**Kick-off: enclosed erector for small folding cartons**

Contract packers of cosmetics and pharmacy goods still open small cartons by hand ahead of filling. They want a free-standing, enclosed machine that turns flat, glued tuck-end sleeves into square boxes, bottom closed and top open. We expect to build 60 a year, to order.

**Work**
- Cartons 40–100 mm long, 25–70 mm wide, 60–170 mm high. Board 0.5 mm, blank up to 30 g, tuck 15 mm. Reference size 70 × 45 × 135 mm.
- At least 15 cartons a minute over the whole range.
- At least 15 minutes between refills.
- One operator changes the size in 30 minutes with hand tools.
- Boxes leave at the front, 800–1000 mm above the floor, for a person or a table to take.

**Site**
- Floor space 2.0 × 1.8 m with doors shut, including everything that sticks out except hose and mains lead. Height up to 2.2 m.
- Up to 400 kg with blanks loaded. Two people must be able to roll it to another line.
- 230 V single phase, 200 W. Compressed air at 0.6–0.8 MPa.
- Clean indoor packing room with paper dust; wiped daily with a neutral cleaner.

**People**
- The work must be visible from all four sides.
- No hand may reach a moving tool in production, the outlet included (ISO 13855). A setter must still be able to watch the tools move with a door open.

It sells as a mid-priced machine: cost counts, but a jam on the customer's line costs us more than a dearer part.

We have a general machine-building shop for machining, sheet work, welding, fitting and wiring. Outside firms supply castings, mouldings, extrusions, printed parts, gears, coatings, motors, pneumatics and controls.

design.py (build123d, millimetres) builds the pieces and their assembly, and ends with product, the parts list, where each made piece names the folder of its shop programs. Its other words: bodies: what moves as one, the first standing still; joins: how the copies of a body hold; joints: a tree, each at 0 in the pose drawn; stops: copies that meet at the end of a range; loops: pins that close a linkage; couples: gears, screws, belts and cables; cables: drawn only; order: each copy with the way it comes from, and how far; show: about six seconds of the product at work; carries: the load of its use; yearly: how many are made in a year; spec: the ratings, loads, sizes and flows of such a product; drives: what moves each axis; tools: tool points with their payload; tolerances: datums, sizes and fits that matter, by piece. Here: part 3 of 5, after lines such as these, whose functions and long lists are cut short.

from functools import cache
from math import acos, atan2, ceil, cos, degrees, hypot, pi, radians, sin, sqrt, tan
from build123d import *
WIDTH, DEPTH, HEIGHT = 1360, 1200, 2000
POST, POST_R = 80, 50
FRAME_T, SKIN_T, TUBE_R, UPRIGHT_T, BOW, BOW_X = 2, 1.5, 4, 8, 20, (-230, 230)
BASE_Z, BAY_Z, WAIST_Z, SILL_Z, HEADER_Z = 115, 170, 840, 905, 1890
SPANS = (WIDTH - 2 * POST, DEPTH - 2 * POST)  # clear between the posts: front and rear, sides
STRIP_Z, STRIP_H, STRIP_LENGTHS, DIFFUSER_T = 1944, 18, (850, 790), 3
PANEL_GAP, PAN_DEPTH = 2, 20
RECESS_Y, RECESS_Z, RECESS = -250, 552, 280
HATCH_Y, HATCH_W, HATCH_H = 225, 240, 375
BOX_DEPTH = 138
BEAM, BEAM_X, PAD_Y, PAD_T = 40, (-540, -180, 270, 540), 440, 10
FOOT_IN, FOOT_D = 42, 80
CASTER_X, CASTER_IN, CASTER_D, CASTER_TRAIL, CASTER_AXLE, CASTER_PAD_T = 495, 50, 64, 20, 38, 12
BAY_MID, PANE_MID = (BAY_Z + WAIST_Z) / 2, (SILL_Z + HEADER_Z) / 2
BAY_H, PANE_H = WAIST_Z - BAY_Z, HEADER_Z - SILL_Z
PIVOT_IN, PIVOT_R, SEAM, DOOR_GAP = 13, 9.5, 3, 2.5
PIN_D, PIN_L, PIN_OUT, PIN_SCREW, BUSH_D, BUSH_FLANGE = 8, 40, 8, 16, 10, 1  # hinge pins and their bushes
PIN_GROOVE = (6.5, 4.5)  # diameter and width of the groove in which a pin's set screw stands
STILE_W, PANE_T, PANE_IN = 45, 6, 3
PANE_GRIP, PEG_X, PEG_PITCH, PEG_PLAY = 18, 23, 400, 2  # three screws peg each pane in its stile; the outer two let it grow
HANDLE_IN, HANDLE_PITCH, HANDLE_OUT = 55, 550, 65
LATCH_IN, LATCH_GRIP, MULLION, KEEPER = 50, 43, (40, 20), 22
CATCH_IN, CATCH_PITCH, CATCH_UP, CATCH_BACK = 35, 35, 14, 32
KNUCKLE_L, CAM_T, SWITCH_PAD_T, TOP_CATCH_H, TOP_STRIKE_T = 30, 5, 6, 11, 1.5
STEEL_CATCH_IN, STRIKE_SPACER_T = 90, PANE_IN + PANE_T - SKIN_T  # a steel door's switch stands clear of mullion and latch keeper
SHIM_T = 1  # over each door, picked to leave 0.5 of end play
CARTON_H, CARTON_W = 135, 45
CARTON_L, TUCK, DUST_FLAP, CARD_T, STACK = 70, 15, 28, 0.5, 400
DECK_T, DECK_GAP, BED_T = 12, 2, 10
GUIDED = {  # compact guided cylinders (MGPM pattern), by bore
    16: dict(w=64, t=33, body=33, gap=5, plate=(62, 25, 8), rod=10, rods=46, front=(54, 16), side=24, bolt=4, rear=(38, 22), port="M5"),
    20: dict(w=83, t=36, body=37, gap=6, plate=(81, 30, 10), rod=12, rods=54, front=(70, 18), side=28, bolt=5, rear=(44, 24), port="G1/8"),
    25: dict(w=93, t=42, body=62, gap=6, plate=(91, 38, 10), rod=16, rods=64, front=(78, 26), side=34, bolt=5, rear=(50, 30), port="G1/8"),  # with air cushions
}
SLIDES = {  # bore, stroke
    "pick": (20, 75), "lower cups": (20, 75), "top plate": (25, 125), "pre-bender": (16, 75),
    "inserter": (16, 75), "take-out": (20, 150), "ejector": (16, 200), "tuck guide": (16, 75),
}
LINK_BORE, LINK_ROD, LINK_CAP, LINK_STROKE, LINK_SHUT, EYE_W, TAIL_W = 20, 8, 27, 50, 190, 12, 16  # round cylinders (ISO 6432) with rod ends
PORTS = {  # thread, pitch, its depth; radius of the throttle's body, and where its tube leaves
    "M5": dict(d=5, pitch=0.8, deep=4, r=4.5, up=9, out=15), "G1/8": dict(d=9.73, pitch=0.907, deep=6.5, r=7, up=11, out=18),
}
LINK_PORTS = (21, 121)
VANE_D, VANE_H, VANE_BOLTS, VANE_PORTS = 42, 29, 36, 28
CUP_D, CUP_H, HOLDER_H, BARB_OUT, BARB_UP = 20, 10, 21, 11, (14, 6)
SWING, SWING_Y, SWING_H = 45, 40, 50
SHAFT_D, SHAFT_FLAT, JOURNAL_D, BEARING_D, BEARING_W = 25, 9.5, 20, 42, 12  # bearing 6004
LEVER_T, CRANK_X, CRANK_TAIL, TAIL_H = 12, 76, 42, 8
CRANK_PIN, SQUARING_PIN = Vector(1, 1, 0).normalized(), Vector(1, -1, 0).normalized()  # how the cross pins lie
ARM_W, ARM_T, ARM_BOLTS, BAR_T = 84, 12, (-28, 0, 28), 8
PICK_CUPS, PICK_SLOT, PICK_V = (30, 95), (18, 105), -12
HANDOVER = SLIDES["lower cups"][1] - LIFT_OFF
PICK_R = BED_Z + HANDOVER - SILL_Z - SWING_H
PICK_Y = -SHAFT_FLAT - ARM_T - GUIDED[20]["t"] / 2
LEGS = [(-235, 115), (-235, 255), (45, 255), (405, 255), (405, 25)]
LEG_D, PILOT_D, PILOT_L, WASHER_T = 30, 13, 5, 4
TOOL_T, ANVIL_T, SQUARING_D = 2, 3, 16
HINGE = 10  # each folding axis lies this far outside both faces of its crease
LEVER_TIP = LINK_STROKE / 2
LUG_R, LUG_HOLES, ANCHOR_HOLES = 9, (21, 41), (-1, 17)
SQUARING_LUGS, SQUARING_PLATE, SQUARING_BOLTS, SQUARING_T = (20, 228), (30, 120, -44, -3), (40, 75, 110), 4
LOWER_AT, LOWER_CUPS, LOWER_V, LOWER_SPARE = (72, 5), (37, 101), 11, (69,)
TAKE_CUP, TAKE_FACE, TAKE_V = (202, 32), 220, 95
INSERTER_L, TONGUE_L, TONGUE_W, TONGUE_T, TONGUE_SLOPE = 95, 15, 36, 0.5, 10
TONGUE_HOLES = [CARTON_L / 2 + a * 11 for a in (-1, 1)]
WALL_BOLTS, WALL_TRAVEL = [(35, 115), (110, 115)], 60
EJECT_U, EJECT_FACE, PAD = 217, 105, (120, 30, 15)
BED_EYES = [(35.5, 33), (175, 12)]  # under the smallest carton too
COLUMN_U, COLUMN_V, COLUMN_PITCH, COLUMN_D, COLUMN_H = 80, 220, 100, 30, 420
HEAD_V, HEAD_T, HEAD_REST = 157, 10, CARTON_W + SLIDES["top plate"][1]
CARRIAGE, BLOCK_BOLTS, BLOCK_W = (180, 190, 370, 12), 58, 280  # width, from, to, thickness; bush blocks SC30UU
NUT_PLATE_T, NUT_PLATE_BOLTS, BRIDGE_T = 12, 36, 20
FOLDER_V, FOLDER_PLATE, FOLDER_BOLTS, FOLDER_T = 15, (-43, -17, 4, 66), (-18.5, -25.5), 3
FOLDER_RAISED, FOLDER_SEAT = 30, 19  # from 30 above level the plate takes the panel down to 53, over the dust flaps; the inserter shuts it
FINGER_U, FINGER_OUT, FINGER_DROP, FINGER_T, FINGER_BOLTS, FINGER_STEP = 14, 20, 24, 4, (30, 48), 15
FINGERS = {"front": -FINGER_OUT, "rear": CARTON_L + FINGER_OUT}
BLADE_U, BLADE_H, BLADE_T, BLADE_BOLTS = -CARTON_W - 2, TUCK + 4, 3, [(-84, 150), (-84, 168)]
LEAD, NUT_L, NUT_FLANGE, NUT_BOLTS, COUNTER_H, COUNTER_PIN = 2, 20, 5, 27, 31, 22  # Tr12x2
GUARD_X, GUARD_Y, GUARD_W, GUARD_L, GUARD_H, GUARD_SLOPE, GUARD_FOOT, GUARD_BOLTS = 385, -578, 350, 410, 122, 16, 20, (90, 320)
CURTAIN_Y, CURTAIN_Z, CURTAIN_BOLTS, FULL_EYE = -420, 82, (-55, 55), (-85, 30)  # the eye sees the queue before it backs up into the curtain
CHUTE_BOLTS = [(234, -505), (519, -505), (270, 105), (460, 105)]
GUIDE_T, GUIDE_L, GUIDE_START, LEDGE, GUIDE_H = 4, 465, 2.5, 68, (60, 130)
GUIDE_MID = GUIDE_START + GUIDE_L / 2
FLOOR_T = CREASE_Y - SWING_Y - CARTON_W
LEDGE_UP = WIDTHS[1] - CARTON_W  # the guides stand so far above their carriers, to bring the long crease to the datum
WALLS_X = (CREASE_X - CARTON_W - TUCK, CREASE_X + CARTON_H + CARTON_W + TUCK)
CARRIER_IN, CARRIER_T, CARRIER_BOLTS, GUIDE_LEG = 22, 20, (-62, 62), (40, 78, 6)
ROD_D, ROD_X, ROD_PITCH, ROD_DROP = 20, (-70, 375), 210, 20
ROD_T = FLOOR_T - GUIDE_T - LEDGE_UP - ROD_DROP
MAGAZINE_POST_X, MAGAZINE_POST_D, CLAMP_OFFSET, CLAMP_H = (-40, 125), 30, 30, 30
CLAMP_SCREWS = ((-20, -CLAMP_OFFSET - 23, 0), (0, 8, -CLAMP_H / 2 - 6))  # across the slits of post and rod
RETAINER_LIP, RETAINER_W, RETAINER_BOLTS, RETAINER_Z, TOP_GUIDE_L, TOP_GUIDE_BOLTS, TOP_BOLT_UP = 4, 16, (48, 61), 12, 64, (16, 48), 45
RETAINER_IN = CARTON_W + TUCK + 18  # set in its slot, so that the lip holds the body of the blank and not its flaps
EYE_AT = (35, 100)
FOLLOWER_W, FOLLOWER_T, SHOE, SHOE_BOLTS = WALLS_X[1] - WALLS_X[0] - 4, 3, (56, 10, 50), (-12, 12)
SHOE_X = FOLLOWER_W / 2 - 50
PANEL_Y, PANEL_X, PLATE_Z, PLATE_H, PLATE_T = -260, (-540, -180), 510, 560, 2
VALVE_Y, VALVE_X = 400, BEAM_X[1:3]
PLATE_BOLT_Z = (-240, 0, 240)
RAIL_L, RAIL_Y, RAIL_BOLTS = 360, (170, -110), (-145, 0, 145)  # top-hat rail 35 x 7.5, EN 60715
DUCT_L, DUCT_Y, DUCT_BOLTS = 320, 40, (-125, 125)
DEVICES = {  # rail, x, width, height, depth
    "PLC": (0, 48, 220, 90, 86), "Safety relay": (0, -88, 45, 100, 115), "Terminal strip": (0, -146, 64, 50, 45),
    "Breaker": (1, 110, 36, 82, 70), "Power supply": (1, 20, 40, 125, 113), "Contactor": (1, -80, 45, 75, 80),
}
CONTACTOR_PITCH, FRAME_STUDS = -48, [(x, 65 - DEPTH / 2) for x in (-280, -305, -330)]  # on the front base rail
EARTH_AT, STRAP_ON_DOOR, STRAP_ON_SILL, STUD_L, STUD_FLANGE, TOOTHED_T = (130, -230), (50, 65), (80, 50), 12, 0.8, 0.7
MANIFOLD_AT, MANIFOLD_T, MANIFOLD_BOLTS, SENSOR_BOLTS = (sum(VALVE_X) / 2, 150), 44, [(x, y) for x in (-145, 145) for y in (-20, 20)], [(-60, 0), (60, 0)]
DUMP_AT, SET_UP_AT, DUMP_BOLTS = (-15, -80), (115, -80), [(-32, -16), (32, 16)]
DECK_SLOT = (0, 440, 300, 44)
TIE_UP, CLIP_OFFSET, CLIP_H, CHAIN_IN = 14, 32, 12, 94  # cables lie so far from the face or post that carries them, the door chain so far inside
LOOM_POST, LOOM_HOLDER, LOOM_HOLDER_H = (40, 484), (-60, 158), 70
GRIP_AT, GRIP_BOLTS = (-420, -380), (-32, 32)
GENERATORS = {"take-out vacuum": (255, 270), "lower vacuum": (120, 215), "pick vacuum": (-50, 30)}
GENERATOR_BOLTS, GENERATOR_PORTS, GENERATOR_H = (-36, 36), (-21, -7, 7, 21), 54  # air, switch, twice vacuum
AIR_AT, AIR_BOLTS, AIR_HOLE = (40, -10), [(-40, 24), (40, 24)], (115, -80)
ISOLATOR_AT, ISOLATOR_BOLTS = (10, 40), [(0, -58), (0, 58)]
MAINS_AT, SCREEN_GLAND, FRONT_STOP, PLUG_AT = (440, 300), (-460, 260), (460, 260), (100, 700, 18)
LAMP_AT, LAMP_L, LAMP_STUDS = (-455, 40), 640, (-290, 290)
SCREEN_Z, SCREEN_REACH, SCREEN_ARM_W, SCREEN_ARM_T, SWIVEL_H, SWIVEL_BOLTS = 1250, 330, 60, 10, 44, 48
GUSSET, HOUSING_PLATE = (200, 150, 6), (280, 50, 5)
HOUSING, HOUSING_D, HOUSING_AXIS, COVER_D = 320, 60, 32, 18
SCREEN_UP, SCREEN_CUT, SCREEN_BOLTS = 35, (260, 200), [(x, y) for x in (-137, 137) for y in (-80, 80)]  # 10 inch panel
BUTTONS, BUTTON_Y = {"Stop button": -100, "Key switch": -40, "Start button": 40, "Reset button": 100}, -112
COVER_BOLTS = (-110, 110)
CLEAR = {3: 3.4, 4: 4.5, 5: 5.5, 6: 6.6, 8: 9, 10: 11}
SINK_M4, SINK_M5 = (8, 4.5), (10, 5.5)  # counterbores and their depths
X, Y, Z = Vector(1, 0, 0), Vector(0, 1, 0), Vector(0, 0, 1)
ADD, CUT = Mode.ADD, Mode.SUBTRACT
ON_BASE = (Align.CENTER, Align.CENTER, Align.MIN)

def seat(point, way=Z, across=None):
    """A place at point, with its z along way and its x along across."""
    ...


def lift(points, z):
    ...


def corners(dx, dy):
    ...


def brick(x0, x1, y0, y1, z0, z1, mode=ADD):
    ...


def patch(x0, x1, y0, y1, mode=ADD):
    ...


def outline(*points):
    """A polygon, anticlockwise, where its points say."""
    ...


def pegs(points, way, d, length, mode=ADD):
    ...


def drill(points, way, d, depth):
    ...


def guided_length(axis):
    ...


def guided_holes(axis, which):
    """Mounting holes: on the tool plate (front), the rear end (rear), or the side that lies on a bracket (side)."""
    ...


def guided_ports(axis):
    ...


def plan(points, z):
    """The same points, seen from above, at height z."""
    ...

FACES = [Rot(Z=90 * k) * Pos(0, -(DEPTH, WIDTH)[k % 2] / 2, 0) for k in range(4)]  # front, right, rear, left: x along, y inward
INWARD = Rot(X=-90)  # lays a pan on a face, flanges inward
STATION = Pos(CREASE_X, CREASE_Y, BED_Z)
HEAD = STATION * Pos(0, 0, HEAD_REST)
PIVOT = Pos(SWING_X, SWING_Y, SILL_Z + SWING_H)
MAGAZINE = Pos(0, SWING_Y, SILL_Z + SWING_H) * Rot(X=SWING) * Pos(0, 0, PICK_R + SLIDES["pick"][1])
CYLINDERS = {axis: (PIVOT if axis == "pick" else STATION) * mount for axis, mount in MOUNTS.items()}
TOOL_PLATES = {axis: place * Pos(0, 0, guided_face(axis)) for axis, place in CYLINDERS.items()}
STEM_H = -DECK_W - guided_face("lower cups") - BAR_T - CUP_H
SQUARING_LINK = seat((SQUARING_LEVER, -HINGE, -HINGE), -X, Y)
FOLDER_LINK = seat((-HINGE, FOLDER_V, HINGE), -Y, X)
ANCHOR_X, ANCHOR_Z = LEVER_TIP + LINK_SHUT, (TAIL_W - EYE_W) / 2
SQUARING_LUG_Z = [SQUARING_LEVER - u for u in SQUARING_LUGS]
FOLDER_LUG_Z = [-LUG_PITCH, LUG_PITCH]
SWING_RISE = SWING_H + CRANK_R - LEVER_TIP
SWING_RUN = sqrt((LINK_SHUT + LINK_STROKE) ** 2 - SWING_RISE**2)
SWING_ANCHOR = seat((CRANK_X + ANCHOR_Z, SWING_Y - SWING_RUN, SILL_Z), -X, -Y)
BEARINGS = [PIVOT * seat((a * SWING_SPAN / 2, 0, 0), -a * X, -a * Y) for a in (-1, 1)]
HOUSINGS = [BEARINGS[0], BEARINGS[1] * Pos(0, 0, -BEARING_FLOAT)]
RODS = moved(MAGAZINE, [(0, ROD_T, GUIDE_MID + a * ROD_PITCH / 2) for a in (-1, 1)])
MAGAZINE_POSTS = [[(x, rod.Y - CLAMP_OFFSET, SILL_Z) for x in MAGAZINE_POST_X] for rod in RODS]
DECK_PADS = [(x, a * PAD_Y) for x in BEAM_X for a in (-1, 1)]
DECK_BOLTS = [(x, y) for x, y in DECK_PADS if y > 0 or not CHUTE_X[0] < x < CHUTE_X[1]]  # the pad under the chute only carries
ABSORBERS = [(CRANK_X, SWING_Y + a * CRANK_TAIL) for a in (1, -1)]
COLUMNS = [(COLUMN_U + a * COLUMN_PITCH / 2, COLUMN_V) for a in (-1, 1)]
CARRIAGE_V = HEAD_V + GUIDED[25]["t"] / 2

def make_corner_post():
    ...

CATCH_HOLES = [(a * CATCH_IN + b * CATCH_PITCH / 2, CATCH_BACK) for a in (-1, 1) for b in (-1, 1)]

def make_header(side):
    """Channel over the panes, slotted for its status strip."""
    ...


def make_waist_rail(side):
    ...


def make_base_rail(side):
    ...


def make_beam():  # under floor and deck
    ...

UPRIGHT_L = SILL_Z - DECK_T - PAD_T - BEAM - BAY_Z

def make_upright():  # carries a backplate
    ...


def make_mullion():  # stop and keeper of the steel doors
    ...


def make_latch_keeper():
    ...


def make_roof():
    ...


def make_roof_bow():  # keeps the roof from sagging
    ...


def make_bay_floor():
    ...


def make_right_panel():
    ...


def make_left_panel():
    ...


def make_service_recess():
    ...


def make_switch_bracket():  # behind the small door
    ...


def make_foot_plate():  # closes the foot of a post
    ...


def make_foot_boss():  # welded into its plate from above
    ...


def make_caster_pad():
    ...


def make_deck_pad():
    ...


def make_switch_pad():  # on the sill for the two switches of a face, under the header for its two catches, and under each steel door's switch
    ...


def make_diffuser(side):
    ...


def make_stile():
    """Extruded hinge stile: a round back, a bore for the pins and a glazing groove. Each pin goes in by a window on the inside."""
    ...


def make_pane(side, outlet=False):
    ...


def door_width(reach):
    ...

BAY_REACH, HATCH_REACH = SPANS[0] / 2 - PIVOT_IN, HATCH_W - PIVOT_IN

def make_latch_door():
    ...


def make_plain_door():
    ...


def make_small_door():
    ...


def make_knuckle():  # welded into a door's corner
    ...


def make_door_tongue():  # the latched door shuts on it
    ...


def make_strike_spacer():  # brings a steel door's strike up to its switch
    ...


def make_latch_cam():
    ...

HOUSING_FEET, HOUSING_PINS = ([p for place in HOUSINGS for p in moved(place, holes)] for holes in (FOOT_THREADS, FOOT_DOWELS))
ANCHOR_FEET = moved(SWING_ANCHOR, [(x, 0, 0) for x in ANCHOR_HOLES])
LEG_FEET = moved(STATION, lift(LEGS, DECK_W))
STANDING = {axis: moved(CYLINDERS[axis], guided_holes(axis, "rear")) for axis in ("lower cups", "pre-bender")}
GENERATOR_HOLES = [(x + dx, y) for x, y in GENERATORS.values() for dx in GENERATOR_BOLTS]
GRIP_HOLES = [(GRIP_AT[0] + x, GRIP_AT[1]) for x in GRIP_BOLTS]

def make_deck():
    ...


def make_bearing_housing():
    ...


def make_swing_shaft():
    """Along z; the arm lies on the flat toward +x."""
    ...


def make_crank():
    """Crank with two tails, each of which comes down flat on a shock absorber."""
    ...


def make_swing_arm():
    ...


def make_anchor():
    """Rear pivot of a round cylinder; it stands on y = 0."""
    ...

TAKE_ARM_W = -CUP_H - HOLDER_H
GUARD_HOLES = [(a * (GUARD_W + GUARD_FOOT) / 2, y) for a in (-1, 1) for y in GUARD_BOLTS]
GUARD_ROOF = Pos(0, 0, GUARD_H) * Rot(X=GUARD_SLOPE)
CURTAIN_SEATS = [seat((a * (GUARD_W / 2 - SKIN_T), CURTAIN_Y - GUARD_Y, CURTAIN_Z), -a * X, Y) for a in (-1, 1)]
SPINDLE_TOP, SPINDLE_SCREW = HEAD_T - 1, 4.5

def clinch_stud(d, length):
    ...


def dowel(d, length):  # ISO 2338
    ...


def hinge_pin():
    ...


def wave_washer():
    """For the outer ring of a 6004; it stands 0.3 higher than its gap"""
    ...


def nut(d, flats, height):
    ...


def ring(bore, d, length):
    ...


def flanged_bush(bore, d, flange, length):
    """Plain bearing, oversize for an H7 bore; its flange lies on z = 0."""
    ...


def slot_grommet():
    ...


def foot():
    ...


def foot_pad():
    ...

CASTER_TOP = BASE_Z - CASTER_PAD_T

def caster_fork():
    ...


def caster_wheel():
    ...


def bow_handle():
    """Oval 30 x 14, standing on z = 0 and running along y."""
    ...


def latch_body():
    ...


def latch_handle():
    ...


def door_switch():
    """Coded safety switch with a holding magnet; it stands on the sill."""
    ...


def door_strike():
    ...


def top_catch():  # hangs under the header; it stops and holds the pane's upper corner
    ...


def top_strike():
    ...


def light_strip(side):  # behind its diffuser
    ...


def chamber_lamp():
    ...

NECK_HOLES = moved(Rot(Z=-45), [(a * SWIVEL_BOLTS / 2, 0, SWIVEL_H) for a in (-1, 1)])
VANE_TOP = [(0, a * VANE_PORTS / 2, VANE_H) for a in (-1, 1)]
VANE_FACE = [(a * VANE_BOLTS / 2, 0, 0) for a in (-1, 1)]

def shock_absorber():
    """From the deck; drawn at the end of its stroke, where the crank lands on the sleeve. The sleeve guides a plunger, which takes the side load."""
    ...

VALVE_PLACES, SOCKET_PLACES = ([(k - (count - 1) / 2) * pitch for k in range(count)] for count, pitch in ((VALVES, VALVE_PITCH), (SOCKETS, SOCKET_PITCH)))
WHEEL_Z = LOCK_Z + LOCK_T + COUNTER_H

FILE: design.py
# ================================================================ bought electrics
def din_rail():
    with BuildPart() as part:
        brick(-RAIL_L / 2, RAIL_L / 2, -13.5, 13.5, 0, 7.5)
        brick(-RAIL_L / 2, RAIL_L / 2, -17.5, 17.5, 6.5, 7.5)
        brick(-RAIL_L / 2, RAIL_L / 2, -12.5, 12.5, 1, 7.5, CUT)
        drill([(x, 0, 0) for x in RAIL_BOLTS], Z, 5, 1)
    return part.part


def din_device(name):
    """A case with terminal shoulders and a slot for the rail."""
    w, h, depth = DEVICES[name][2:]
    with BuildPart() as device:
        brick(-w / 2, w / 2, -h / 2, h / 2, 4, 0.7 * depth)
        brick(-w / 2, w / 2, -0.3 * h, 0.3 * h, 10, depth)
        brick(-w / 2, w / 2, -17.5, 17.5, 6.5, 7.5, CUT)
        brick(-w / 2, w / 2, -16.9, 16.9, 4, 7.5, CUT)
    return device.part


def wiring_duct():
    with BuildPart() as duct:
        brick(-DUCT_L / 2, DUCT_L / 2, -25, 25, 0, 60)
        brick(-DUCT_L / 2, DUCT_L / 2, -23, 23, 2, 60, CUT)
        with Locations((0, 0, 12)), GridLocations(25, 0, 12, 1):
            Box(16, 50, 48, align=ON_BASE, mode=CUT)
        drill([(x, 0, 0) for x in DUCT_BOLTS], Z, 5, 2)
    return duct.part


def isolator():
    with BuildPart() as switch:
        brick(-12, 12, -66, 66, 0, 4)
        brick(-38, 38, -50, 50, 0, 66)
        pegs([(0, 0, 66)], Z, 56, 6)
        brick(-7, 7, -26, 26, 72, 90)
        drill(lift(ISOLATOR_BOLTS, 0), Z, CLEAR[4], 4)
    return switch.part


def mains_plug():
    """Lies on the floor; its cord leaves at the origin, toward -y."""
    with BuildPart() as plug:
        pegs([(0, 0, 0)], Y, 15, 25)
        pegs([(0, 25, 0)], Y, 2 * PLUG_AT[2], 35)
        pegs([(x, 60, 0) for x in (-9.5, 9.5)], Y, 4.8, 19)
    return plug.part


# ================================================================ the work
def blank_stack():
    """Flat sleeves, from the left wall and the ledge of the magazine."""
    flap, length, width = CARTON_W + TUCK, WALLS_X[1] - WALLS_X[0], CARTON_L + CARTON_W
    with BuildPart() as stack:
        with BuildSketch() as shape:
            patch(0, length, 0, CARTON_L)
            chamfer(shape.vertices(), 6)
            patch(flap - DUST_FLAP, length - flap + DUST_FLAP, 0, width)
        extrude(amount=STACK)
    return stack.part


def carton():
    with BuildPart() as box:
        brick(0, CARTON_H, 0, CARTON_L, 0, CARTON_W)
        brick(CARD_T, CARTON_H, CARD_T, CARTON_L - CARD_T, CARD_T, CARTON_W - CARD_T, CUT)
        for y in (0, CARTON_L - CARD_T):
            with BuildSketch(Plane.XZ.offset(-y)):
                outline((CARTON_H, 0), (CARTON_H + 8, 7), (CARTON_H + DUST_FLAP, 9), (CARTON_H + DUST_FLAP, CARTON_W - 4), (CARTON_H, CARTON_W - 3))
            extrude(amount=-CARD_T)
        brick(CARTON_H, CARTON_H + CARTON_W + TUCK, 0, CARTON_L, CARTON_W - CARD_T, CARTON_W)
    return box.part


# ================================================================ places of the copies
def spread(place, points, way=Z):
    """Seats at points of place, facing way."""
    return [place * seat(p, way) for p in points]


def hung(face, x, z, hand):
    """A door's frame: the origin on its pivot, x to the free edge, y inward; hand is -1 for a pivot on the left."""
    return FACES[face] * Pos(x, PIVOT_R, z) * Rot(Y=90 + 90 * hand)


SIDES, HANDS, ENDS = ("front", "right", "rear", "left"), {-1: "left", 1: "right"}, ("lower", "upper")
GLAZED = [dict(name=f"{SIDES[k]} pane {HANDS[a]}", face=k, hand=a, height=PANE_H, reach=SPANS[k % 2] / 2 - PIVOT_IN,
               frame=hung(k, a * (SPANS[k % 2] / 2 - PIVOT_IN), PANE_MID, a)) for k in range(4) for a in HANDS]
STEEL = [dict(name=f"{SIDES[k]} door {HANDS[a]}", face=k, hand=a, height=BAY_H, reach=BAY_REACH, frame=hung(k, a * BAY_REACH, BAY_MID, a)) for a in HANDS for k in (0, 2)]
STEEL += [dict(name="small door", face=1, hand=1, height=HATCH_H, reach=HATCH_REACH, frame=hung(1, HATCH_Y + HATCH_W / 2 - PIVOT_IN, BAY_MID, 1))]
DOORS = GLAZED + STEEL
LATCHED = [STEEL[0], STEEL[1], STEEL[4]]
PANE_PLACES = [d["frame"] * Pos(0, PANE_IN + PANE_T / 2 - PIVOT_R, 0) * Rot(X=-90 * d["hand"]) for d in GLAZED]
PAN_PLACES = [d["frame"] * Pos(door_width(d["reach"]) / 2 - PIVOT_R, -PIVOT_R, 0) * INWARD for d in STEEL]
HANDLE_PLACES = [FACES[d["face"]] * seat((d["hand"] * HANDLE_IN, PANE_IN, PANE_MID), -Y, X) for d in GLAZED]
STRIKE_PLACES = [FACES[d["face"]] * seat((d["hand"] * CATCH_IN, PANE_IN + PANE_T, SILL_Z + CATCH_UP), Y, X) for d in GLAZED]
SWITCH_PLACES = [FACES[d["face"]] * Pos(d["hand"] * CATCH_IN, CATCH_BACK, SILL_Z + SWITCH_PAD_T) for d in GLAZED]
TOP_CATCHES = [FACES[d["face"]] * Pos(d["hand"] * CATCH_IN, CATCH_BACK, HEADER_Z - SWITCH_PAD_T) for d in GLAZED]
TOP_STRIKES = [catch * seat((0, PANE_IN + PANE_T - CATCH_BACK, -TOP_CATCH_H / 2), Y, X) for catch in TOP_CATCHES]
LATCH_PLACES = [d["frame"] * seat((d["reach"] - LATCH_IN, -PIVOT_R, 0), -Y, X) for d in LATCHED]
STRAP_STUDS = [d["frame"] * seat(*stud) for d in STEEL for sill in [d["hand"] * d["height"] / 2] for stud in (
    ((STRAP_ON_DOOR[0], SKIN_T - PIVOT_R, sill - d["hand"] * STRAP_ON_DOOR[1]), Y), ((*STRAP_ON_SILL, sill), Z * -d["hand"]))]
STRAP_STUDS += [Pos(x, y, BAY_Z) for x, y in FRAME_STUDS]


def door_ends(doors, inset=0):
    """Two seats on each door's pivot, inset from the lower and then the upper edge of its opening; z points into the door, y inward."""
    return [d["frame"] * seat((0, 0, a * (d["height"] / 2 - inset)), Z * -a, X * -a) for d in doors for a in (d["hand"], -d["hand"])]


# Where each steel door's switch stands on its sill: x along the face, y inward from it
SWITCH_SILLS = [end * Pos(d["hand"] * (STEEL_CATCH_IN - d["reach"]), -PIVOT_R, 0) for d, end in zip(STEEL, door_ends(STEEL)[::2])]
STRIKE_PLACES += [sill * seat((0, PANE_IN + PANE_T, CATCH_UP), Y, X) for sill in SWITCH_SILLS]
SWITCH_PLACES += [sill * Pos(0, CATCH_BACK, SWITCH_PAD_T) for sill in SWITCH_SILLS]
POST_PLACES = [face * Pos(-SPANS[k % 2] / 2 - POST, 0, 0) for k, face in enumerate(FACES)]
CASTER_PLACES = [Pos(a * CASTER_X, b * (DEPTH / 2 - CASTER_IN), 0) * Rot(Z=90 + 90 * b) for b in (-1, 1) for a in (-1, 1)]
RECESS_PLACE = FACES[1] * seat((RECESS_Y, SKIN_T + BOX_DEPTH, RECESS_Z), -Y, X)
BOX_PLACE = FACES[1] * seat((HATCH_Y, SKIN_T + BOX_DEPTH, BAY_MID), -Y, X)
AIR_UNIT, ISOLATOR = RECESS_PLACE * Pos(*AIR_AT, FRAME_T), BOX_PLACE * Pos(*ISOLATOR_AT, FRAME_T)
CONTROLS = seat((sum(PANEL_X) / 2, PANEL_Y, PLATE_Z), -Y, X)
VALVE_PLATE = seat((sum(VALVE_X) / 2, VALVE_Y, PLATE_Z), Y, -X)
MANIFOLD, DUMP, SET_UP = (VALVE_PLATE * Pos(*at, PLATE_T) for at in (MANIFOLD_AT, DUMP_AT, SET_UP_AT))
DEVICE_PLACES = {name: CONTROLS * Pos(x, RAIL_Y[row], PLATE_T) for name, (row, x, *_) in DEVICES.items()}
EARTH_SEATS = [CONTROLS * Pos(*EARTH_AT, PLATE_T)] + [stud * Pos(0, 0, STUD_FLANGE) for stud in STRAP_STUDS]
GLANDS = [seat((*MAINS_AT, BAY_Z)), FACES[3] * seat((SCREEN_GLAND[0], 0, BAY_MID + SCREEN_GLAND[1]), -Y)]
SCREEN_ARM = Pos(POST_R - WIDTH / 2, DEPTH / 2 - POST_R, SCREEN_Z) * Rot(Z=135)
SWIVEL = SCREEN_ARM * Pos(SCREEN_REACH, 0, SCREEN_ARM_T)
SCREEN = seat(SWIVEL.position + Vector(-HOUSING_AXIS, 0, SWIVEL_H + HOUSING / 2), X, Y)
STOP_PLACES = [SCREEN * Pos(BUTTONS["Stop button"], BUTTON_Y, 0), FACES[3] * seat((FRONT_STOP[0], 0, BAY_MID + FRONT_STOP[1]), Y, X)]
GRIP = Pos(*GRIP_AT, SILL_Z)

CRANK = seat((CRANK_X, SWING_Y, SILL_Z + SWING_H), X, Y)
LINKS = {"squaring": STATION * SQUARING_LINK, "folder": HEAD * FOLDER_LINK}
BARRELS = {name: link * seat((ANCHOR_X, LEVER_TIP, -LEVER_T), -X, Z) for name, link in LINKS.items()}
BARRELS["swing"] = seat((CRANK_X - LEVER_T, SWING_Y - SWING_RUN, SILL_Z + LEVER_TIP), (0, SWING_RUN, SWING_RISE), -X)
ROD_PLACES = {name: place * Pos(0, 0, LINK_STROKE * (name == "swing")) for name, place in BARRELS.items()}
LUG_PLACES = [LINKS[name] * Pos(0, 0, z) for name, lugs in (("squaring", SQUARING_LUG_Z), ("folder", FOLDER_LUG_Z)) for z in lugs]
LUG_BUSHES = [lug * seat((0, 0, a * LEVER_T / 2), Z * a) for lug, a in zip(LUG_PLACES, (-1, 1, 1, -1))]
PICK_BAR = PIVOT * Pos(0, PICK_Y, PICK_R - CUP_H - HOLDER_H - BAR_T)
SHORT_HOLDERS = [STATION * Pos(u, PICK_V, HANDOVER - CUP_H - HOLDER_H) * Rot(Z=-90) for u in PICK_CUPS] + [STATION * Pos(*TAKE_CUP, TAKE_ARM_W) * Rot(Z=90)]
LONG_HOLDERS = [STATION * Pos(u, LOWER_V, -CUP_H - STEM_H) * Rot(Z=turn) for u, turn in zip(LOWER_CUPS, (7, 0))]
FOLDER_LEVER = LINKS["folder"] * Rot(Z=-FOLDER_RAISED)
FOLDER = FOLDER_LEVER * FOLDER_LINK.inverse()
TUCK_GUIDES = [STATION * seat((-SLIDES["tuck guide"][1], CARTON_L / 2 + a * GUIDED[16]["front"][0] / 2, 0), -Y, X) for a in (-1, 1)]
ANVIL = Pos(TOOL_PLATES["pre-bender"].position)
FINGER_PLACES = [HEAD * Pos(FINGER_U, v, 0) for v in FINGERS.values()]
VANES = [place * Pos(0, 0, 2 * HEAD_T) for place in FINGER_PLACES]
CARRIAGE_PLACE = STATION * seat((COLUMN_U, CARRIAGE_V, 0), -Y, X)
BLOCKS = [STATION * Pos(u, v, BLOCK_W) for u, v in COLUMNS]
NUT_PLATE, BRIDGE = (STATION * Pos(COLUMN_U, COLUMN_V, w) for w in (CARRIAGE[2], COLUMN_H))
CARRIERS = [MAGAZINE * seat((x + CARRIER_T / 2, ROD_T, GUIDE_MID), -X, Z) for x in (WALLS_X[0] + CARRIER_IN, WALLS_X[1] - CARRIER_IN)]
ADJUSTERS = [BRIDGE * Pos(0, 0, -1), CARRIERS[0] * Pos(0, 0, -1)]
NUTS = [NUT_PLATE * Pos(0, 0, NUT_PLATE_T), CARRIERS[1] * Pos(0, 0, CARRIER_T)]
GUIDES = [MAGAZINE * Pos(x, FLOOR_T, GUIDE_MID) * Rot(Y=180 * k) for k, x in enumerate(WALLS_X)]
GUIDE_LEGS = [guide * seat((CARRIER_IN - CARRIER_T / 2, -GUIDE_T, z), -X, Z) for guide in GUIDES for z in CARRIER_BOLTS]
MOUTH = [1, -1]  # each guide's z toward the top of the stack
TOP_GUIDES = [guide * Pos(0, 0, a * (TOP_GUIDE_L - GUIDE_L) / 2) for guide, a in zip(GUIDES, MOUTH)]
RETAINERS = [MAGAZINE * Pos(x + a * RETAINER_IN, FLOOR_T + t, 0) * Rot(Z=turn) for x, a in zip(WALLS_X, MOUTH)
             for t, turn in ((-GUIDE_T, 0), (CARTON_L + CARTON_W + 0.5 + GUIDE_T, 180))]
LIPS = [f"{side} {level} retainer" for side in HANDS.values() for level in ENDS]
RETAINER_COPIES = ["Retainer-1", "Mirrored retainer-1", "Mirrored retainer-2", "Retainer-2"]
CLAMPS = [Pos(x, rod.Y, rod.Z) for rod in RODS for x in MAGAZINE_POST_X]
FOLLOWER = MAGAZINE * Pos(sum(WALLS_X) / 2, FLOOR_T + SHOE[1], STACK)

GUARD = Pos(GUARD_X, GUARD_Y, SILL_Z)
CURTAINS = [GUARD * place for place in CURTAIN_SEATS]
CHUTE_EYE = GUARD * GUARD_ROOF * seat((*FULL_EYE, -BED_T), -Z)
BED_EYE_PLACES = [STATION * seat(p, Z, Y) for p in lift(BED_EYES, 0)]
MAGAZINE_EYE = GUIDES[0] * seat((0, EYE_AT[0], EYE_AT[1] - GUIDE_L / 2), X)

# Each actuator's two throttles, and the way that its tubes and its switch lead leave.
THROTTLES = {axis: [place * seat(p, X, Y) for p in guided_ports(axis)] for axis, place in CYLINDERS.items()}
REEDS = {axis: [place * seat((GUIDED[SLIDES[axis][0]]["w"] / 2 - 6.5, GUIDED[SLIDES[axis][0]]["t"] / 2 + 4, z), Y) for z in (15, guided_length(axis) - 15)]
         for axis, place in CYLINDERS.items()}
for name, side in (("squaring", X), ("folder", -X), ("swing", X)):
    THROTTLES[name] = [BARRELS[name] * seat((0, LINK_CAP / 2, z), Y, side) for z in LINK_PORTS]
    REEDS[name] = [BARRELS[name] * seat(side * 3 + (0, LINK_BORE / 2 + 4, z), side) for z in (47, 97)]
for name, place in zip(FINGERS, VANES):
    THROTTLES[f"{name} finger"] = [place * seat(p, Z, -X) for p in VANE_TOP]
    REEDS[f"{name} finger"] = [place * seat((-8, 0, VANE_H + 14), -X)]
PORT_OF = {axis: GUIDED[SLIDES[axis][0]]["port"] if axis in SLIDES else "G1/8" if axis in BARRELS else "M5" for axis in THROTTLES}
FED_BY = {port: [axis for axis in THROTTLES if PORT_OF[axis] == port] for port in PORTS}
NIPPLES = {name: spread(Pos(*at, SILL_Z), [(x, 0, GENERATOR_H) for x in GENERATOR_PORTS]) for name, at in GENERATORS.items()}

# Cable ways. Looms lie on the deck in ties and climb posts in clips; those of the head arch from their post to a ring on the top plate.
DECK_LANE, BAY_LANE = SILL_Z + TIE_UP, BAY_Z + TIE_UP
POST_CLIPS = [(post, Pos(x, y, z) * Rot(Z=turn)) for post, (x, y, _), z, turn in (
    ("Tall post-3", (*LOOM_POST, 0), 1080, -90), ("Tall post-3", (*LOOM_POST, 0), 1400, -90),
    ("Bed leg-4", LEG_FEET[3], 1100, 90), ("Bed leg-2", LEG_FEET[1], 1100, 90), ("Short post-1", MAGAZINE_POSTS[0][0], 1200, 180))]
RISER, _, RIGHT_RISER, LEFT_RISER, MAGAZINE_RISER = (tuple((place * Pos(CLIP_OFFSET, 0, 0)).position)[:2] for _, place in POST_CLIPS)
HEAD_HOLDER, HEAD_TIE = HEAD * Pos(*LOOM_HOLDER, HEAD_T), CYLINDERS["top plate"] * seat((0, 0, 0), -Z, X)
RING, OVER_HEAD = HEAD_HOLDER.position + Z * LOOM_HOLDER_H, HEAD_TIE.position + Z * TIE_UP
TO_THE_HEAD = [(*RISER, 1010), (*RISER, 1500), "top plate", (RING.X, 350, 1500), (RING.X, 350, RING.Z), (RING.X, 215, RING.Z)]
LOOMS = {  # from right to left: the y to which each runs from the slot, its further corners on the deck, and its way from there
    "take-out": (402, [(430, 402), (430, 280)], [(430, 280, 1000)]),
    "ejector": (485, [(RIGHT_RISER[0], 485), RIGHT_RISER], [(*RIGHT_RISER, 1240)]),
    "outlet eye": (387, [(345, 387), (345, 122)], []),
    "folder": (None, [], [*TO_THE_HEAD, (200, 222, 1405), "folder barrel"]),
    "top plate": (None, [], [(*RISER, 1010), (*RISER, 1560), "carriage", OVER_HEAD - X * 120, OVER_HEAD + X * 110, (290, 190, 1500)]),
    "rear finger": (None, [], TO_THE_HEAD),
    "front finger": (None, [], [*TO_THE_HEAD[:-1], (RING.X, 115, RING.Z)]),
    "take-out vacuum": (315, [(205, 315)], [(205, 315, 1004)]),
    "lower cups": (260, [(190, 260)], []),
    "lower vacuum": (215, [(55, 215)], [(55, 215, 1004)]),
    "station eye": (270, [], [(-15, 270, 1035)]),
    "squaring": (330, [], [(-30, 330, 1077), "squaring barrel"]),
    "pre-bender": (240, [], []),
    "pick vacuum": (110, [], [(-60, 110, 1004)]),
    "pick": (85, [(-104, 55), (-104, -90)], [(-60, -100, 1010), (30, -110, 1100), "swing"]),
    "tuck guide": (150, [], [(-110, 120, 1000)]),
    "magazine eye": (492, [(-225, 492), (-225, MAGAZINE_RISER[1]), MAGAZINE_RISER], [(MAGAZINE_RISER[0], MAGAZINE_RISER[1], 1225), (-100, -240, 1260)]),
    "swing": (478, [(-210, 478), (-210, -125), (-60, -125)], ["swing barrel"]),
    "inserter": (LEFT_RISER[1], [], [(*LEFT_RISER, 1240)]),
}
ON_DECK = {name: lift([(-socket, DECK_SLOT[1])] + [(-socket, y)] * bool(y) + further, DECK_LANE) for socket, (name, (y, further, _)) in zip(SOCKET_PLACES, LOOMS.items())}
MAINS_RUN, VALVE_RUN = lift([(400, 60), (-120, -287)], BAY_LANE), lift([(-585, -287), (-585, VALVE_Y + PLATE_T + TIE_UP), (0, VALVE_Y + PLATE_T + TIE_UP)], BAY_LANE)
DOOR_RUNS = [lift(run, BAY_LANE) for run in ([(-575, -470), (-100, -470)], [(100, -470), (590, -470), (590, 60)], [(590, 470), (100, 470)])]
ROOF_TIES = [GUARD * GUARD_ROOF * Pos(x, 165, 0) for x in (-140, 100)]


def ties_along(route):
    """A tie under every 330 of each long, level run."""
    runs = [(Vector(a), Vector(b) - Vector(a)) for a, b in zip(route, route[1:])]
    return [seat(start + run * (k + 0.5) / n - Z * TIE_UP, Z, run) for start, run in runs if run.length > 140 for n in [ceil(run.length / 330)] for k in range(n)]


TIES = {
    "Deck-1": [tie for route in ON_DECK.values() for tie in ties_along(route)]
    + [face * Pos(x, CHAIN_IN, SILL_Z) for face, xs in zip(FACES, ((-420, -160, 100), (140, 420), (-420, -140, 140, 420), (-420, -160, 140, 420))) for x in xs],
    "Bay floor-1": ties_along(MAINS_RUN) + ties_along(VALVE_RUN) + [tie for run in DOOR_RUNS for tie in ties_along(run)], "Valve plate-1": [seat((0, VALVE_Y + PLATE_T, 380), Y, Z)],
    "Outlet guard-1": ROOF_TIES, "Head cylinder-1": [HEAD_TIE],
}


def through_cylinder(axis):
    return spread(CYLINDERS[axis], [(x, -y, z) for x, y, z in guided_holes(axis, "side")], Y)


def on_tool_plate(axis, grip, pick=slice(None)):
    return spread(TOOL_PLATES[axis], lift(corners(*GUIDED[SLIDES[axis][0]]["front"]), grip)[pick])


def under_deck(points):
    return [seat((p[0], p[1], SILL_Z - DECK_T), -Z) for p in map(tuple, points)]


def of_link(name, holes):
    return spread(LINKS[name], [(x, SINK_M5[1] - HINGE, z) for x, z in holes], -Y)


LEG_ENDS = spread(STATION, lift(LEGS, 0)) + under_deck(LEG_FEET)
DECK_SEATS = spread(Pos(), lift(sorted(DECK_BOLTS, key=lambda bolt: bolt[1]), SILL_Z))
SCREWS = {  # what they hold: the screw, the body that carries them, their seats
    "deck front": ("Screw M8x25", "frame", [place * Pos(0, 0, WASHER_T) for place in DECK_SEATS[:3]]),
    "deck rear": ("Screw M8x25", "frame", [place * Pos(0, 0, WASHER_T) for place in DECK_SEATS[3:]]),
    "housings": ("Screw M8x25", "frame", under_deck(HOUSING_FEET)),
    "bed": ("Screw M8x25", "frame", [end * Pos(0, 0, WASHER_T) for end in LEG_ENDS[:len(LEGS)]]),
    "legs": ("Screw M8x25", "frame", [end * Pos(0, 0, WASHER_T) for end in LEG_ENDS[len(LEGS):]]),
    "post clamps": ("Screw M6x35", "frame", [clamp * seat(CLAMP_SCREWS[0], -X) for clamp in CLAMPS]),
    "rod clamps": ("Screw M6x16", "frame", [clamp * seat(CLAMP_SCREWS[1], Y) for clamp in CLAMPS]),
    "magazine posts": ("Screw M10x30", "frame", under_deck(MAGAZINE_POSTS[0] + MAGAZINE_POSTS[1])),
    "loom post": ("Screw M10x30", "frame", under_deck([LOOM_POST])),
    "grip holder": ("Screw M4x12", "frame", spread(Pos(), lift(GRIP_HOLES, SILL_Z + 4))),
    "swing anchor": ("Screw M5x20", "frame", under_deck(ANCHOR_FEET)),
    "standing cylinders": ("Screw M5x20", "frame", under_deck(STANDING["lower cups"] + STANDING["pre-bender"])),
    "chute": ("Button screw M5x10", "frame", spread(Pos(), lift(CHUTE_BOLTS, SILL_Z + SKIN_T))),
    "guard": ("Button screw M5x10", "frame", spread(GUARD, lift(GUARD_HOLES, SKIN_T))),
    "generators": ("Screw M4x16", "frame", spread(Pos(), lift(GENERATOR_HOLES, SILL_Z + 8))),
    "swing arm": ("Screw M6x25", "swing", spread(PIVOT, [(x, -SHAFT_FLAT - ARM_T, 0) for x in ARM_BOLTS], -Y)),
    "pick cylinder": ("Screw M5x45", "swing", through_cylinder("pick")),
    "pick bar": ("Screw M5x16", "pick", on_tool_plate("pick", BAR_T)),
    "pick cups": ("Screw M5x16", "pick", [p * seat((0, 0, -BAR_T), -Z) for p in SHORT_HOLDERS[:2]]),
    "lower bar": ("Sunk screw M5x16", "lower cups", on_tool_plate("lower cups", BAR_T, slice(0, 4, 2))),
    "anvil": ("Screw M5x10", "pre-bender", on_tool_plate("pre-bender", ANVIL_T)),
    "inserter cylinder": ("Screw M4x40", "frame", through_cylinder("inserter")),
    "inserter": ("Screw M5x16", "inserter", on_tool_plate("inserter", 10, slice(0, 4, 2))),
    "guide cylinder": ("Screw M4x40", "frame", through_cylinder("tuck guide")),
    "tuck guides": ("Screw M5x16", "tuck guide", on_tool_plate("tuck guide", 10)),
    "take-out cylinder": ("Screw M5x45", "frame", through_cylinder("take-out")),
    "take-out arm": ("Screw M5x20", "take-out", on_tool_plate("take-out", 12, slice(1, 4, 2))),
    "take-out cup": ("Screw M5x20", "take-out", [SHORT_HOLDERS[2] * seat((0, 0, -LEVER_T), -Z)]),
    "ejector cylinder": ("Screw M4x40", "frame", through_cylinder("ejector")),
    "ejector pad": ("Screw M5x16", "ejector", on_tool_plate("ejector", PAD[2] - SINK_M5[1])),
    "squaring plate": ("Sunk screw M4x12", "squaring", spread(STATION, [(u, -HINGE, 0) for u in SQUARING_BOLTS])),
    "squaring lugs": ("Screw M5x12", "frame", of_link("squaring", [(x, z) for z in SQUARING_LUG_Z for x in LUG_HOLES])),
    "squaring anchor": ("Screw M5x12", "frame", of_link("squaring", [(ANCHOR_X + x, ANCHOR_Z) for x in ANCHOR_HOLES])),
    "folder lugs": ("Screw M5x12", "top plate", of_link("folder", [(x, z) for z in FOLDER_LUG_Z for x in LUG_HOLES])),
    "folder anchor": ("Screw M5x12", "top plate", of_link("folder", [(ANCHOR_X + x, ANCHOR_Z) for x in ANCHOR_HOLES])),
    "folder plate": ("Sunk screw M3x10", "folder", spread(FOLDER, [(u, FOLDER_V, 0) for u in FOLDER_BOLTS], -Z)),
    "tongue": ("Button screw M3x5", "frame", spread(STATION, [(-TONGUE_T, v, -BED_T / 2 - 1) for v in TONGUE_HOLES], -X)),
    "rear wall": ("Screw M6x10", "frame", spread(STATION, lift(WALL_BOLTS, TOOL_T))),
    "columns": ("Screw M10x25", "frame", spread(STATION, lift(COLUMNS, -BED_T), -Z)),
    "bridge": ("Screw M10x35", "frame", spread(STATION, lift(COLUMNS, COLUMN_H + BRIDGE_T))),
    "bush blocks": ("Screw M6x60", "carriage", [s for b in BLOCKS for s in spread(b, [(x, 19, z) for x, z in corners(BLOCK_BOLTS, BLOCK_BOLTS)], Y)]),
    "head cylinder": ("Screw M5x50", "carriage", through_cylinder("top plate")),
    "nut plate": ("Screw M5x20", "carriage", spread(NUT_PLATE, [(a * NUT_PLATE_BOLTS / 2, CARRIAGE_V + CARRIAGE[3] / 2 - COLUMN_V, NUT_PLATE_T) for a in (-1, 1)])),
    "height nut": ("Screw M4x16", "carriage", spread(NUTS[0], [(a * NUT_BOLTS / 2, 0, NUT_FLANGE) for a in (-1, 1)])),
    "side nut": ("Screw M4x16", "side guide", spread(NUTS[1], [(a * NUT_BOLTS / 2, 0, NUT_FLANGE) for a in (-1, 1)])),
    "height wheel": ("Set screw M5x8", "height screw", spread(ADJUSTERS[0], [(12, 0, WHEEL_Z + 10)], X)),
    "side wheel": ("Set screw M5x8", "side screw", spread(ADJUSTERS[1], [(12, 0, WHEEL_Z + 10)], X)),
    "top plate": ("Screw M5x12", "top plate", on_tool_plate("top plate", HEAD_T - SINK_M5[1])),
    "tuck blade": ("Button screw M5x10", "top plate", spread(HEAD, lift(BLADE_BOLTS, -BLADE_T), -Z)),
    "fixed carrier": ("Set screw M6x10", "frame", spread(CARRIERS[0], [(a * ROD_PITCH / 2, -ROD_DROP, CARRIER_T / 2) for a in (-1, 1)], -Y)),
    "follower": ("Button screw M4x12", "load", spread(FOLLOWER, [(a * SHOE_X, FOLLOWER_T, SHOE[2] / 2 + z) for a in (-1, 1) for z in SHOE_BOLTS], Y)),
    "control plate": ("Button screw M5x10", "frame", spread(CONTROLS, [(x - sum(PANEL_X) / 2, y, PLATE_T) for x in PANEL_X for y in PLATE_BOLT_Z])),
    "valve plate": ("Button screw M5x10", "frame", spread(VALVE_PLATE, [(x - sum(VALVE_X) / 2, y, PLATE_T) for x in VALVE_X for y in PLATE_BOLT_Z])),
    "rails": ("Button screw M4x6", "frame", spread(CONTROLS, [(x, y, PLATE_T + 1) for x in RAIL_BOLTS for y in RAIL_Y])),
    "duct": ("Button screw M4x6", "frame", spread(CONTROLS, [(x, DUCT_Y, PLATE_T + 2) for x in DUCT_BOLTS])),
    "valves": ("Button screw M4x10", "frame", spread(MANIFOLD, lift(MANIFOLD_BOLTS, 6)) + spread(DUMP, lift(DUMP_BOLTS, 6)) + spread(SET_UP, lift(DUMP_BOLTS, 6))),
    "sensor block": ("Screw M4x35", "frame", spread(MANIFOLD, lift(SENSOR_BOLTS, MANIFOLD_T + 28))),
    "air unit": ("Button screw M4x10", "frame", spread(AIR_UNIT, lift(AIR_BOLTS, 6))),
    "isolator": ("Button screw M4x8", "frame", spread(ISOLATOR, lift(ISOLATOR_BOLTS, 4))),
    "swivel": ("Screw M5x16", "frame", spread(SWIVEL, [(a * SWIVEL_BOLTS / 2, 0, -SCREEN_ARM_T) for a in (-1, 1)], -Z)),
    "screen housing": ("Button screw M5x12", "screen", spread(SWIVEL, plan(NECK_HOLES, SWIVEL_H + SKIN_T + HOUSING_PLATE[2]))),
    "touchscreen": ("Button screw M4x6", "screen", spread(SCREEN, [(x, SCREEN_UP + y, SKIN_T) for x, y in SCREEN_BOLTS])),
}
for k, side in enumerate(SIDES):
    SCREWS[f"{side} switches"] = ("Screw M4x25", "frame", spread(FACES[k], lift(CATCH_HOLES, SILL_Z + SWITCH_PAD_T + 20)))
    SCREWS[f"{side} catches"] = ("Screw M4x16", "frame", spread(FACES[k], lift(CATCH_HOLES, HEADER_Z - SWITCH_PAD_T - TOP_CATCH_H), -Z))
for side, place in zip(HANDS.values(), CURTAINS):
    SCREWS[f"{side} curtain"] = ("Button screw M4x6", "frame", spread(place, [(0, y, -SKIN_T) for y in CURTAIN_BOLTS], -Z))
for a, side in HANDS.items():
    SCREWS[f"cover {side}"] = ("Button screw M3x5", "screen", spread(SCREEN, [(a * HOUSING / 2, y, HOUSING_D - 11) for y in COVER_BOLTS], X * a))
for k, (side, carried) in enumerate((("left", "frame"), ("right", "side guide"))):  # the M4 tips are dressed flush, so that no blank catches
    SCREWS[f"{side} guide"] = ("Screw M6x16", carried, [leg * Pos(0, -LEDGE_UP - ROD_DROP, GUIDE_LEG[2]) for leg in GUIDE_LEGS[2 * k:2 * k + 2]])
    SCREWS[f"{side} top guide"] = ("Button screw M4x8", carried, spread(GUIDES[k], [(-2 * GUIDE_T, TOP_BOLT_UP, MOUTH[k] * (z - GUIDE_L / 2)) for z in TOP_GUIDE_BOLTS], -X))
    for n, level in enumerate(ENDS):
        holes = [(MOUTH[k] * MOUTH[n] * (x - RETAINER_IN), -TOOL_T, GUIDE_START + RETAINER_Z) for x in RETAINER_BOLTS]
        SCREWS[f"{side} {level} retainer"] = ("Button screw M4x6", carried, spread(RETAINERS[2 * k + n], holes, -Y))
for name, place in zip(FINGERS, FINGER_PLACES):
    SCREWS[f"{name} bracket"] = ("Screw M5x20", "top plate", spread(place, [(x, 0, 2 * HEAD_T) for x in FINGER_BOLTS]))
    SCREWS[f"{name} actuator"] = ("Screw M4x12", "top plate", spread(place, [(x, y, HEAD_T + SINK_M4[1]) for x, y, _ in VANE_FACE], -Z))
    SCREWS[f"{name} spindle"] = ("Set screw M4x5", f"{name} finger", spread(place, [(0, -7.5, SPINDLE_SCREW)], -Y))
for name, carried, base in (("squaring", "squaring", "frame"), ("folder", "folder", "top plate"), ("swing", "swing", "frame")):
    outward = -1 if name != "swing" else 1
    SCREWS[f"{name} eye"] = ("Shoulder screw 12", carried, [ROD_PLACES[name] * seat((outward * (EYE_W / 2 + 0.1), 0, LINK_SHUT), X * outward)])
    SCREWS[f"{name} tail"] = ("Shoulder screw 16", base, [BARRELS[name] * seat((outward * (TAIL_W / 2 + 0.1), 0, 0), X * outward)])
for d in DOORS:
    for end, place in zip(ENDS, door_ends([d], DOOR_GAP + PIN_SCREW)):
        SCREWS[f"{d['name']} {end} pin"] = ("Set screw M4x5", d["name"], spread(place, [(0, PIN_GROOVE[0] / 2 + 5, 0)], Y))
for d, handle, strike in zip(GLAZED, HANDLE_PLACES, STRIKE_PLACES):
    SCREWS[f"{d['name']} pegs"] = ("Button screw M4x16", d["name"], spread(d["frame"], [(PEG_X, PIVOT_R, k * PEG_PITCH) for k in (-1, 0, 1)], Y))
    SCREWS[f"{d['name']} handle"] = ("Button screw M5x12", d["name"], spread(handle, [(0, a * HANDLE_PITCH / 2, -PANE_T) for a in (-1, 1)], -Z))
    SCREWS[f"{d['name']} strike"] = ("Button screw M4x12", d["name"], spread(strike, [(a * CATCH_PITCH / 2, 0, -PANE_T) for a in (-1, 1)], -Z))
for d, sill, strike in zip(STEEL, SWITCH_SILLS, STRIKE_PLACES[len(GLAZED):]):
    SCREWS[f"{d['name']} switch"] = ("Screw M4x25", "frame", spread(sill, [(a * CATCH_PITCH / 2, CATCH_BACK, SWITCH_PAD_T + 20) for a in (-1, 1)]))
    SCREWS[f"{d['name']} strike"] = ("Button screw M4x16", d["name"], spread(strike, [(a * CATCH_PITCH / 2, 0, -PANE_IN - PANE_T) for a in (-1, 1)], -Z))
for d, place in zip(LATCHED, LATCH_PLACES):
    SCREWS[f"{d['name']} cam"] = ("Button screw M6x10", f"{d['name']} latch", spread(place, [(0, 0, -LATCH_GRIP - CAM_T)], -Z))


def behind(grip, *keys):
    """Seats for nuts under the screws of these joints."""
    return [place * seat((0, 0, -grip), -Z) for key in keys for place in SCREWS[key][2]]


CLINCHED = {"Control plate-1": behind(1 + PLATE_T, "rails") + behind(2 + PLATE_T, "duct"), "Valve plate-1": behind(6 + PLATE_T, "valves"),
            "Service recess-1": behind(6 + FRAME_T, "air unit"), "Switch bracket-1": behind(4 + FRAME_T, "isolator")}


def seats(screw):
    return [place for name, _, places in SCREWS.values() if name == screw for place in places]


def each(places, piece):
    return [place * piece for place in places]


def rail_places(side, low, high):
    return [face * seat((0, POST / 2, (low + high) / 2), X, Y) for face in FACES[side::2]]


if __name__ == "__main__":
    beam, post, guide_bush = make_beam(), make_corner_post(), flanged_bush(10.04, 12, 17, 10)
    assembly = Compound(children=[
        *each([p * Pos(0, 0, BASE_Z) for p in POST_PLACES], post),  # Corner post
        *each([f * Pos(0, 0, HEADER_Z) for f in FACES[::2]], make_header(0)),  # Long header
        *each([f * Pos(0, 0, HEADER_Z) for f in FACES[1::2]], make_header(1)),  # Short header
        *each(rail_places(0, WAIST_Z, SILL_Z), make_waist_rail(0)),  # Long waist rail
        *each(rail_places(1, WAIST_Z, SILL_Z), make_waist_rail(1)),  # Short waist rail
        *each(rail_places(0, BASE_Z, BAY_Z), make_base_rail(0)),  # Long base rail
        *each(rail_places(1, BASE_Z, BAY_Z), make_base_rail(1)),  # Short base rail
        *each([seat((x, 0, z), Y, X) for z in (BAY_Z - SKIN_T - BEAM / 2, BAY_Z + UPRIGHT_L + BEAM / 2) for x in BEAM_X], beam),  # Beam
        *each([Pos(x, y, BAY_Z + UPRIGHT_L / 2) * Rot(Z=turn) for xs, y, turn in ((PANEL_X, PANEL_Y + UPRIGHT_T / 2, 0), (VALVE_X, VALVE_Y - UPRIGHT_T / 2, 180)) for x in xs], make_upright()),  # Upright
        *each([f * Pos(0, PAN_DEPTH + SKIN_T + MULLION[1] / 2, BAY_MID) for f in FACES[::2]], make_mullion()),  # Mullion
        Pos(0, 0, HEIGHT - SKIN_T) * make_roof(),  # Roof-1
        *each([seat((x, 0, HEIGHT - SKIN_T - BOW / 2), Y, X) for x in BOW_X], make_roof_bow()),  # Roof bow
        Pos(0, 0, BAY_Z - SKIN_T) * make_bay_floor(),  # Bay floor-1
        FACES[1] * Pos(0, 0, BAY_MID) * INWARD * make_right_panel(),  # Right panel-1
        FACES[3] * Pos(0, 0, BAY_MID) * INWARD * make_left_panel(),  # Left panel-1
        RECESS_PLACE * make_service_recess(),  # Service recess-1
        BOX_PLACE * make_switch_bracket(),  # Switch bracket-1
        FACES[1] * Pos(HATCH_Y - HATCH_W / 2 + KEEPER / 2, PAN_DEPTH + KEEPER / 2, BAY_MID) * make_latch_keeper(),  # Latch keeper-1
        *each([p * Pos(0, 0, BASE_Z) for p in POST_PLACES], make_foot_plate()),  # Foot plate
        *each([p * Pos(FOOT_IN, FOOT_IN, BASE_Z) for p in POST_PLACES], make_foot_boss()),  # Foot boss
        *each([f * Pos(0, 0, z) for z in (SILL_Z, HEADER_Z - SWITCH_PAD_T) for f in FACES] + SWITCH_SILLS, make_switch_pad()),  # Switch pad
        *each([p * Pos(0, 0, CASTER_TOP) for p in CASTER_PLACES], make_caster_pad()),  # Caster pad
        *each([Pos(x, y, SILL_Z - DECK_T - PAD_T) for x, y in DECK_PADS], make_deck_pad()),  # Deck pad
        *each([p * Pos(FOOT_IN, FOOT_IN, 0) for p in POST_PLACES], foot()),  # Foot
        *each([p * Pos(FOOT_IN, FOOT_IN, 0) for p in POST_PLACES], foot_pad()),  # Foot pad
        *each([p * seat((FOOT_IN, FOOT_IN, BASE_Z), -Z) for p in POST_PLACES], nut(16, 24, 8)),  # Lock nut
        *each(CASTER_PLACES, caster_fork()),  # Caster fork
        *each([p * seat((0, CASTER_TRAIL, CASTER_AXLE), X) for p in CASTER_PLACES], caster_wheel()),  # Caster wheel
        *each([f * seat((0, FRAME_T, STRIP_Z), -Y, X) for f in FACES[::2]], make_diffuser(0)),  # Long diffuser
        *each([f * seat((0, FRAME_T, STRIP_Z), -Y, X) for f in FACES[1::2]], make_diffuser(1)),  # Short diffuser
        *each([f * seat((0, FRAME_T, STRIP_Z), Y, X) for f in FACES[::2]], light_strip(0)),  # Long status light
        *each([f * seat((0, FRAME_T, STRIP_Z), Y, X) for f in FACES[1::2]], light_strip(1)),  # Short status light
        Pos(*LAMP_AT, HEIGHT - SKIN_T) * chamber_lamp(),  # Chamber lamp-1
        *each([seat((LAMP_AT[0], LAMP_AT[1] + y, HEIGHT), -Z) for y in LAMP_STUDS], clinch_stud(4, 10)),  # Lamp stud
        *each([seat((LAMP_AT[0], LAMP_AT[1] + y, HEIGHT - SKIN_T - 3), -Z) for y in LAMP_STUDS], nut(4, 7, 3.2)),  # Nut M4

        *each(door_ends(DOORS), flanged_bush(PIN_D + 0.04, BUSH_D, 15, 5.5)),  # Door bush
        *each(door_ends(DOORS, BUSH_FLANGE)[::2], ring(PIN_D + 0.25, 15, DOOR_GAP - BUSH_FLANGE)),  # Thrust washer
        *each(door_ends(DOORS, DOOR_GAP - SHIM_T)[1::2], ring(PIN_D + 0.25, 15, SHIM_T)),  # Shim washer
        *each(door_ends(DOORS, DOOR_GAP - PIN_OUT), hinge_pin()),  # Hinge pin
        *each([d["frame"] for d in GLAZED], make_stile()),  # Stile
        *each([PANE_PLACES[k] for k in (0, 4, 5)], make_pane(0)),  # Wide pane
        PANE_PLACES[1] * make_pane(0, outlet=True),  # Outlet pane-1
        *each([PANE_PLACES[k] for k in (2, 3, 6, 7)], make_pane(1)),  # Narrow pane
        *each(HANDLE_PLACES, bow_handle()),  # Handle
        *each(STRIKE_PLACES, door_strike()),  # Door strike
        *each(SWITCH_PLACES, door_switch()),  # Door switch
        *each(TOP_STRIKES, top_strike()),  # Top strike
        *each(TOP_CATCHES, top_catch()),  # Top catch
        *each(PAN_PLACES[:2], make_latch_door()),  # Latch door
        *each(PAN_PLACES[2:4], make_plain_door()),  # Plain door
        PAN_PLACES[4] * make_small_door(),  # Small door-1
        *each(door_ends(STEEL, DOOR_GAP + SKIN_T), make_knuckle()),  # Knuckle
        *each([d["frame"] * Pos(d["reach"], PAN_DEPTH - PIVOT_R, 0) * INWARD for d in STEEL[2:4]], make_door_tongue()),  # Door tongue
        *each([sill * seat((0, SKIN_T, CATCH_UP), Y, X) for sill in SWITCH_SILLS], make_strike_spacer()),  # Strike spacer
        *each(LATCH_PLACES, latch_body()),  # Latch body
        *each(LATCH_PLACES, latch_handle()),  # Latch handle
        *each([p * Pos(0, 0, -LATCH_GRIP - CAM_T) for p in LATCH_PLACES], make_latch_cam()),  # Latch cam

        *each([p * seat((0, 0, -SKIN_T), -Z) for p in LATCH_PLACES + GLANDS], nut(20, 30, 10)),  # Nut M20

        Pos(0, 0, SILL_Z) * make_deck(),  # Deck-1
        Pos(*DECK_SLOT[:2], SILL_Z) * slot_grommet(),  # Deck grommet-1
        *each(HOUSINGS, make_bearing_housing()),  # Bearing housing
        *each([Pos(p - Z * DECK_T) for p in HOUSING_PINS], dowel(6, 20)),  # Housing dowel
        *each([h * Pos(0, 0, -BEARING_W) for h in BEARINGS], ring(27, BEARING_D, BEARING_W)),  # Bearing outer ring
        *each([h * Pos(0, 0, -BEARING_W) for h in BEARINGS], ring(JOURNAL_D, 27, BEARING_W)),  # Bearing inner ring
        HOUSINGS[1] * Pos(0, 0, -BEARING_W) * wave_washer(),  # Wave washer-1
        PIVOT * seat((0, 0, 0), X, -Y) * make_swing_shaft(),  # Swing shaft-1
        CRANK * make_crank(),  # Crank-1
        CRANK * seat(CRANK_PIN * -17.5, CRANK_PIN) * dowel(6, 35),  # Crank pin-1
        *each([Pos(x, y, SILL_Z) for x, y in ABSORBERS], shock_absorber()),  # Shock absorber
        PIVOT * seat((0, -SHAFT_FLAT, 0), -Y, X) * make_swing_arm(),  # Swing arm-1
        *each([link * Pos(ANCHOR_X, 0, ANCHOR_Z) for link in LINKS.values()] + [SWING_ANCHOR], make_anchor()),  # Anchor
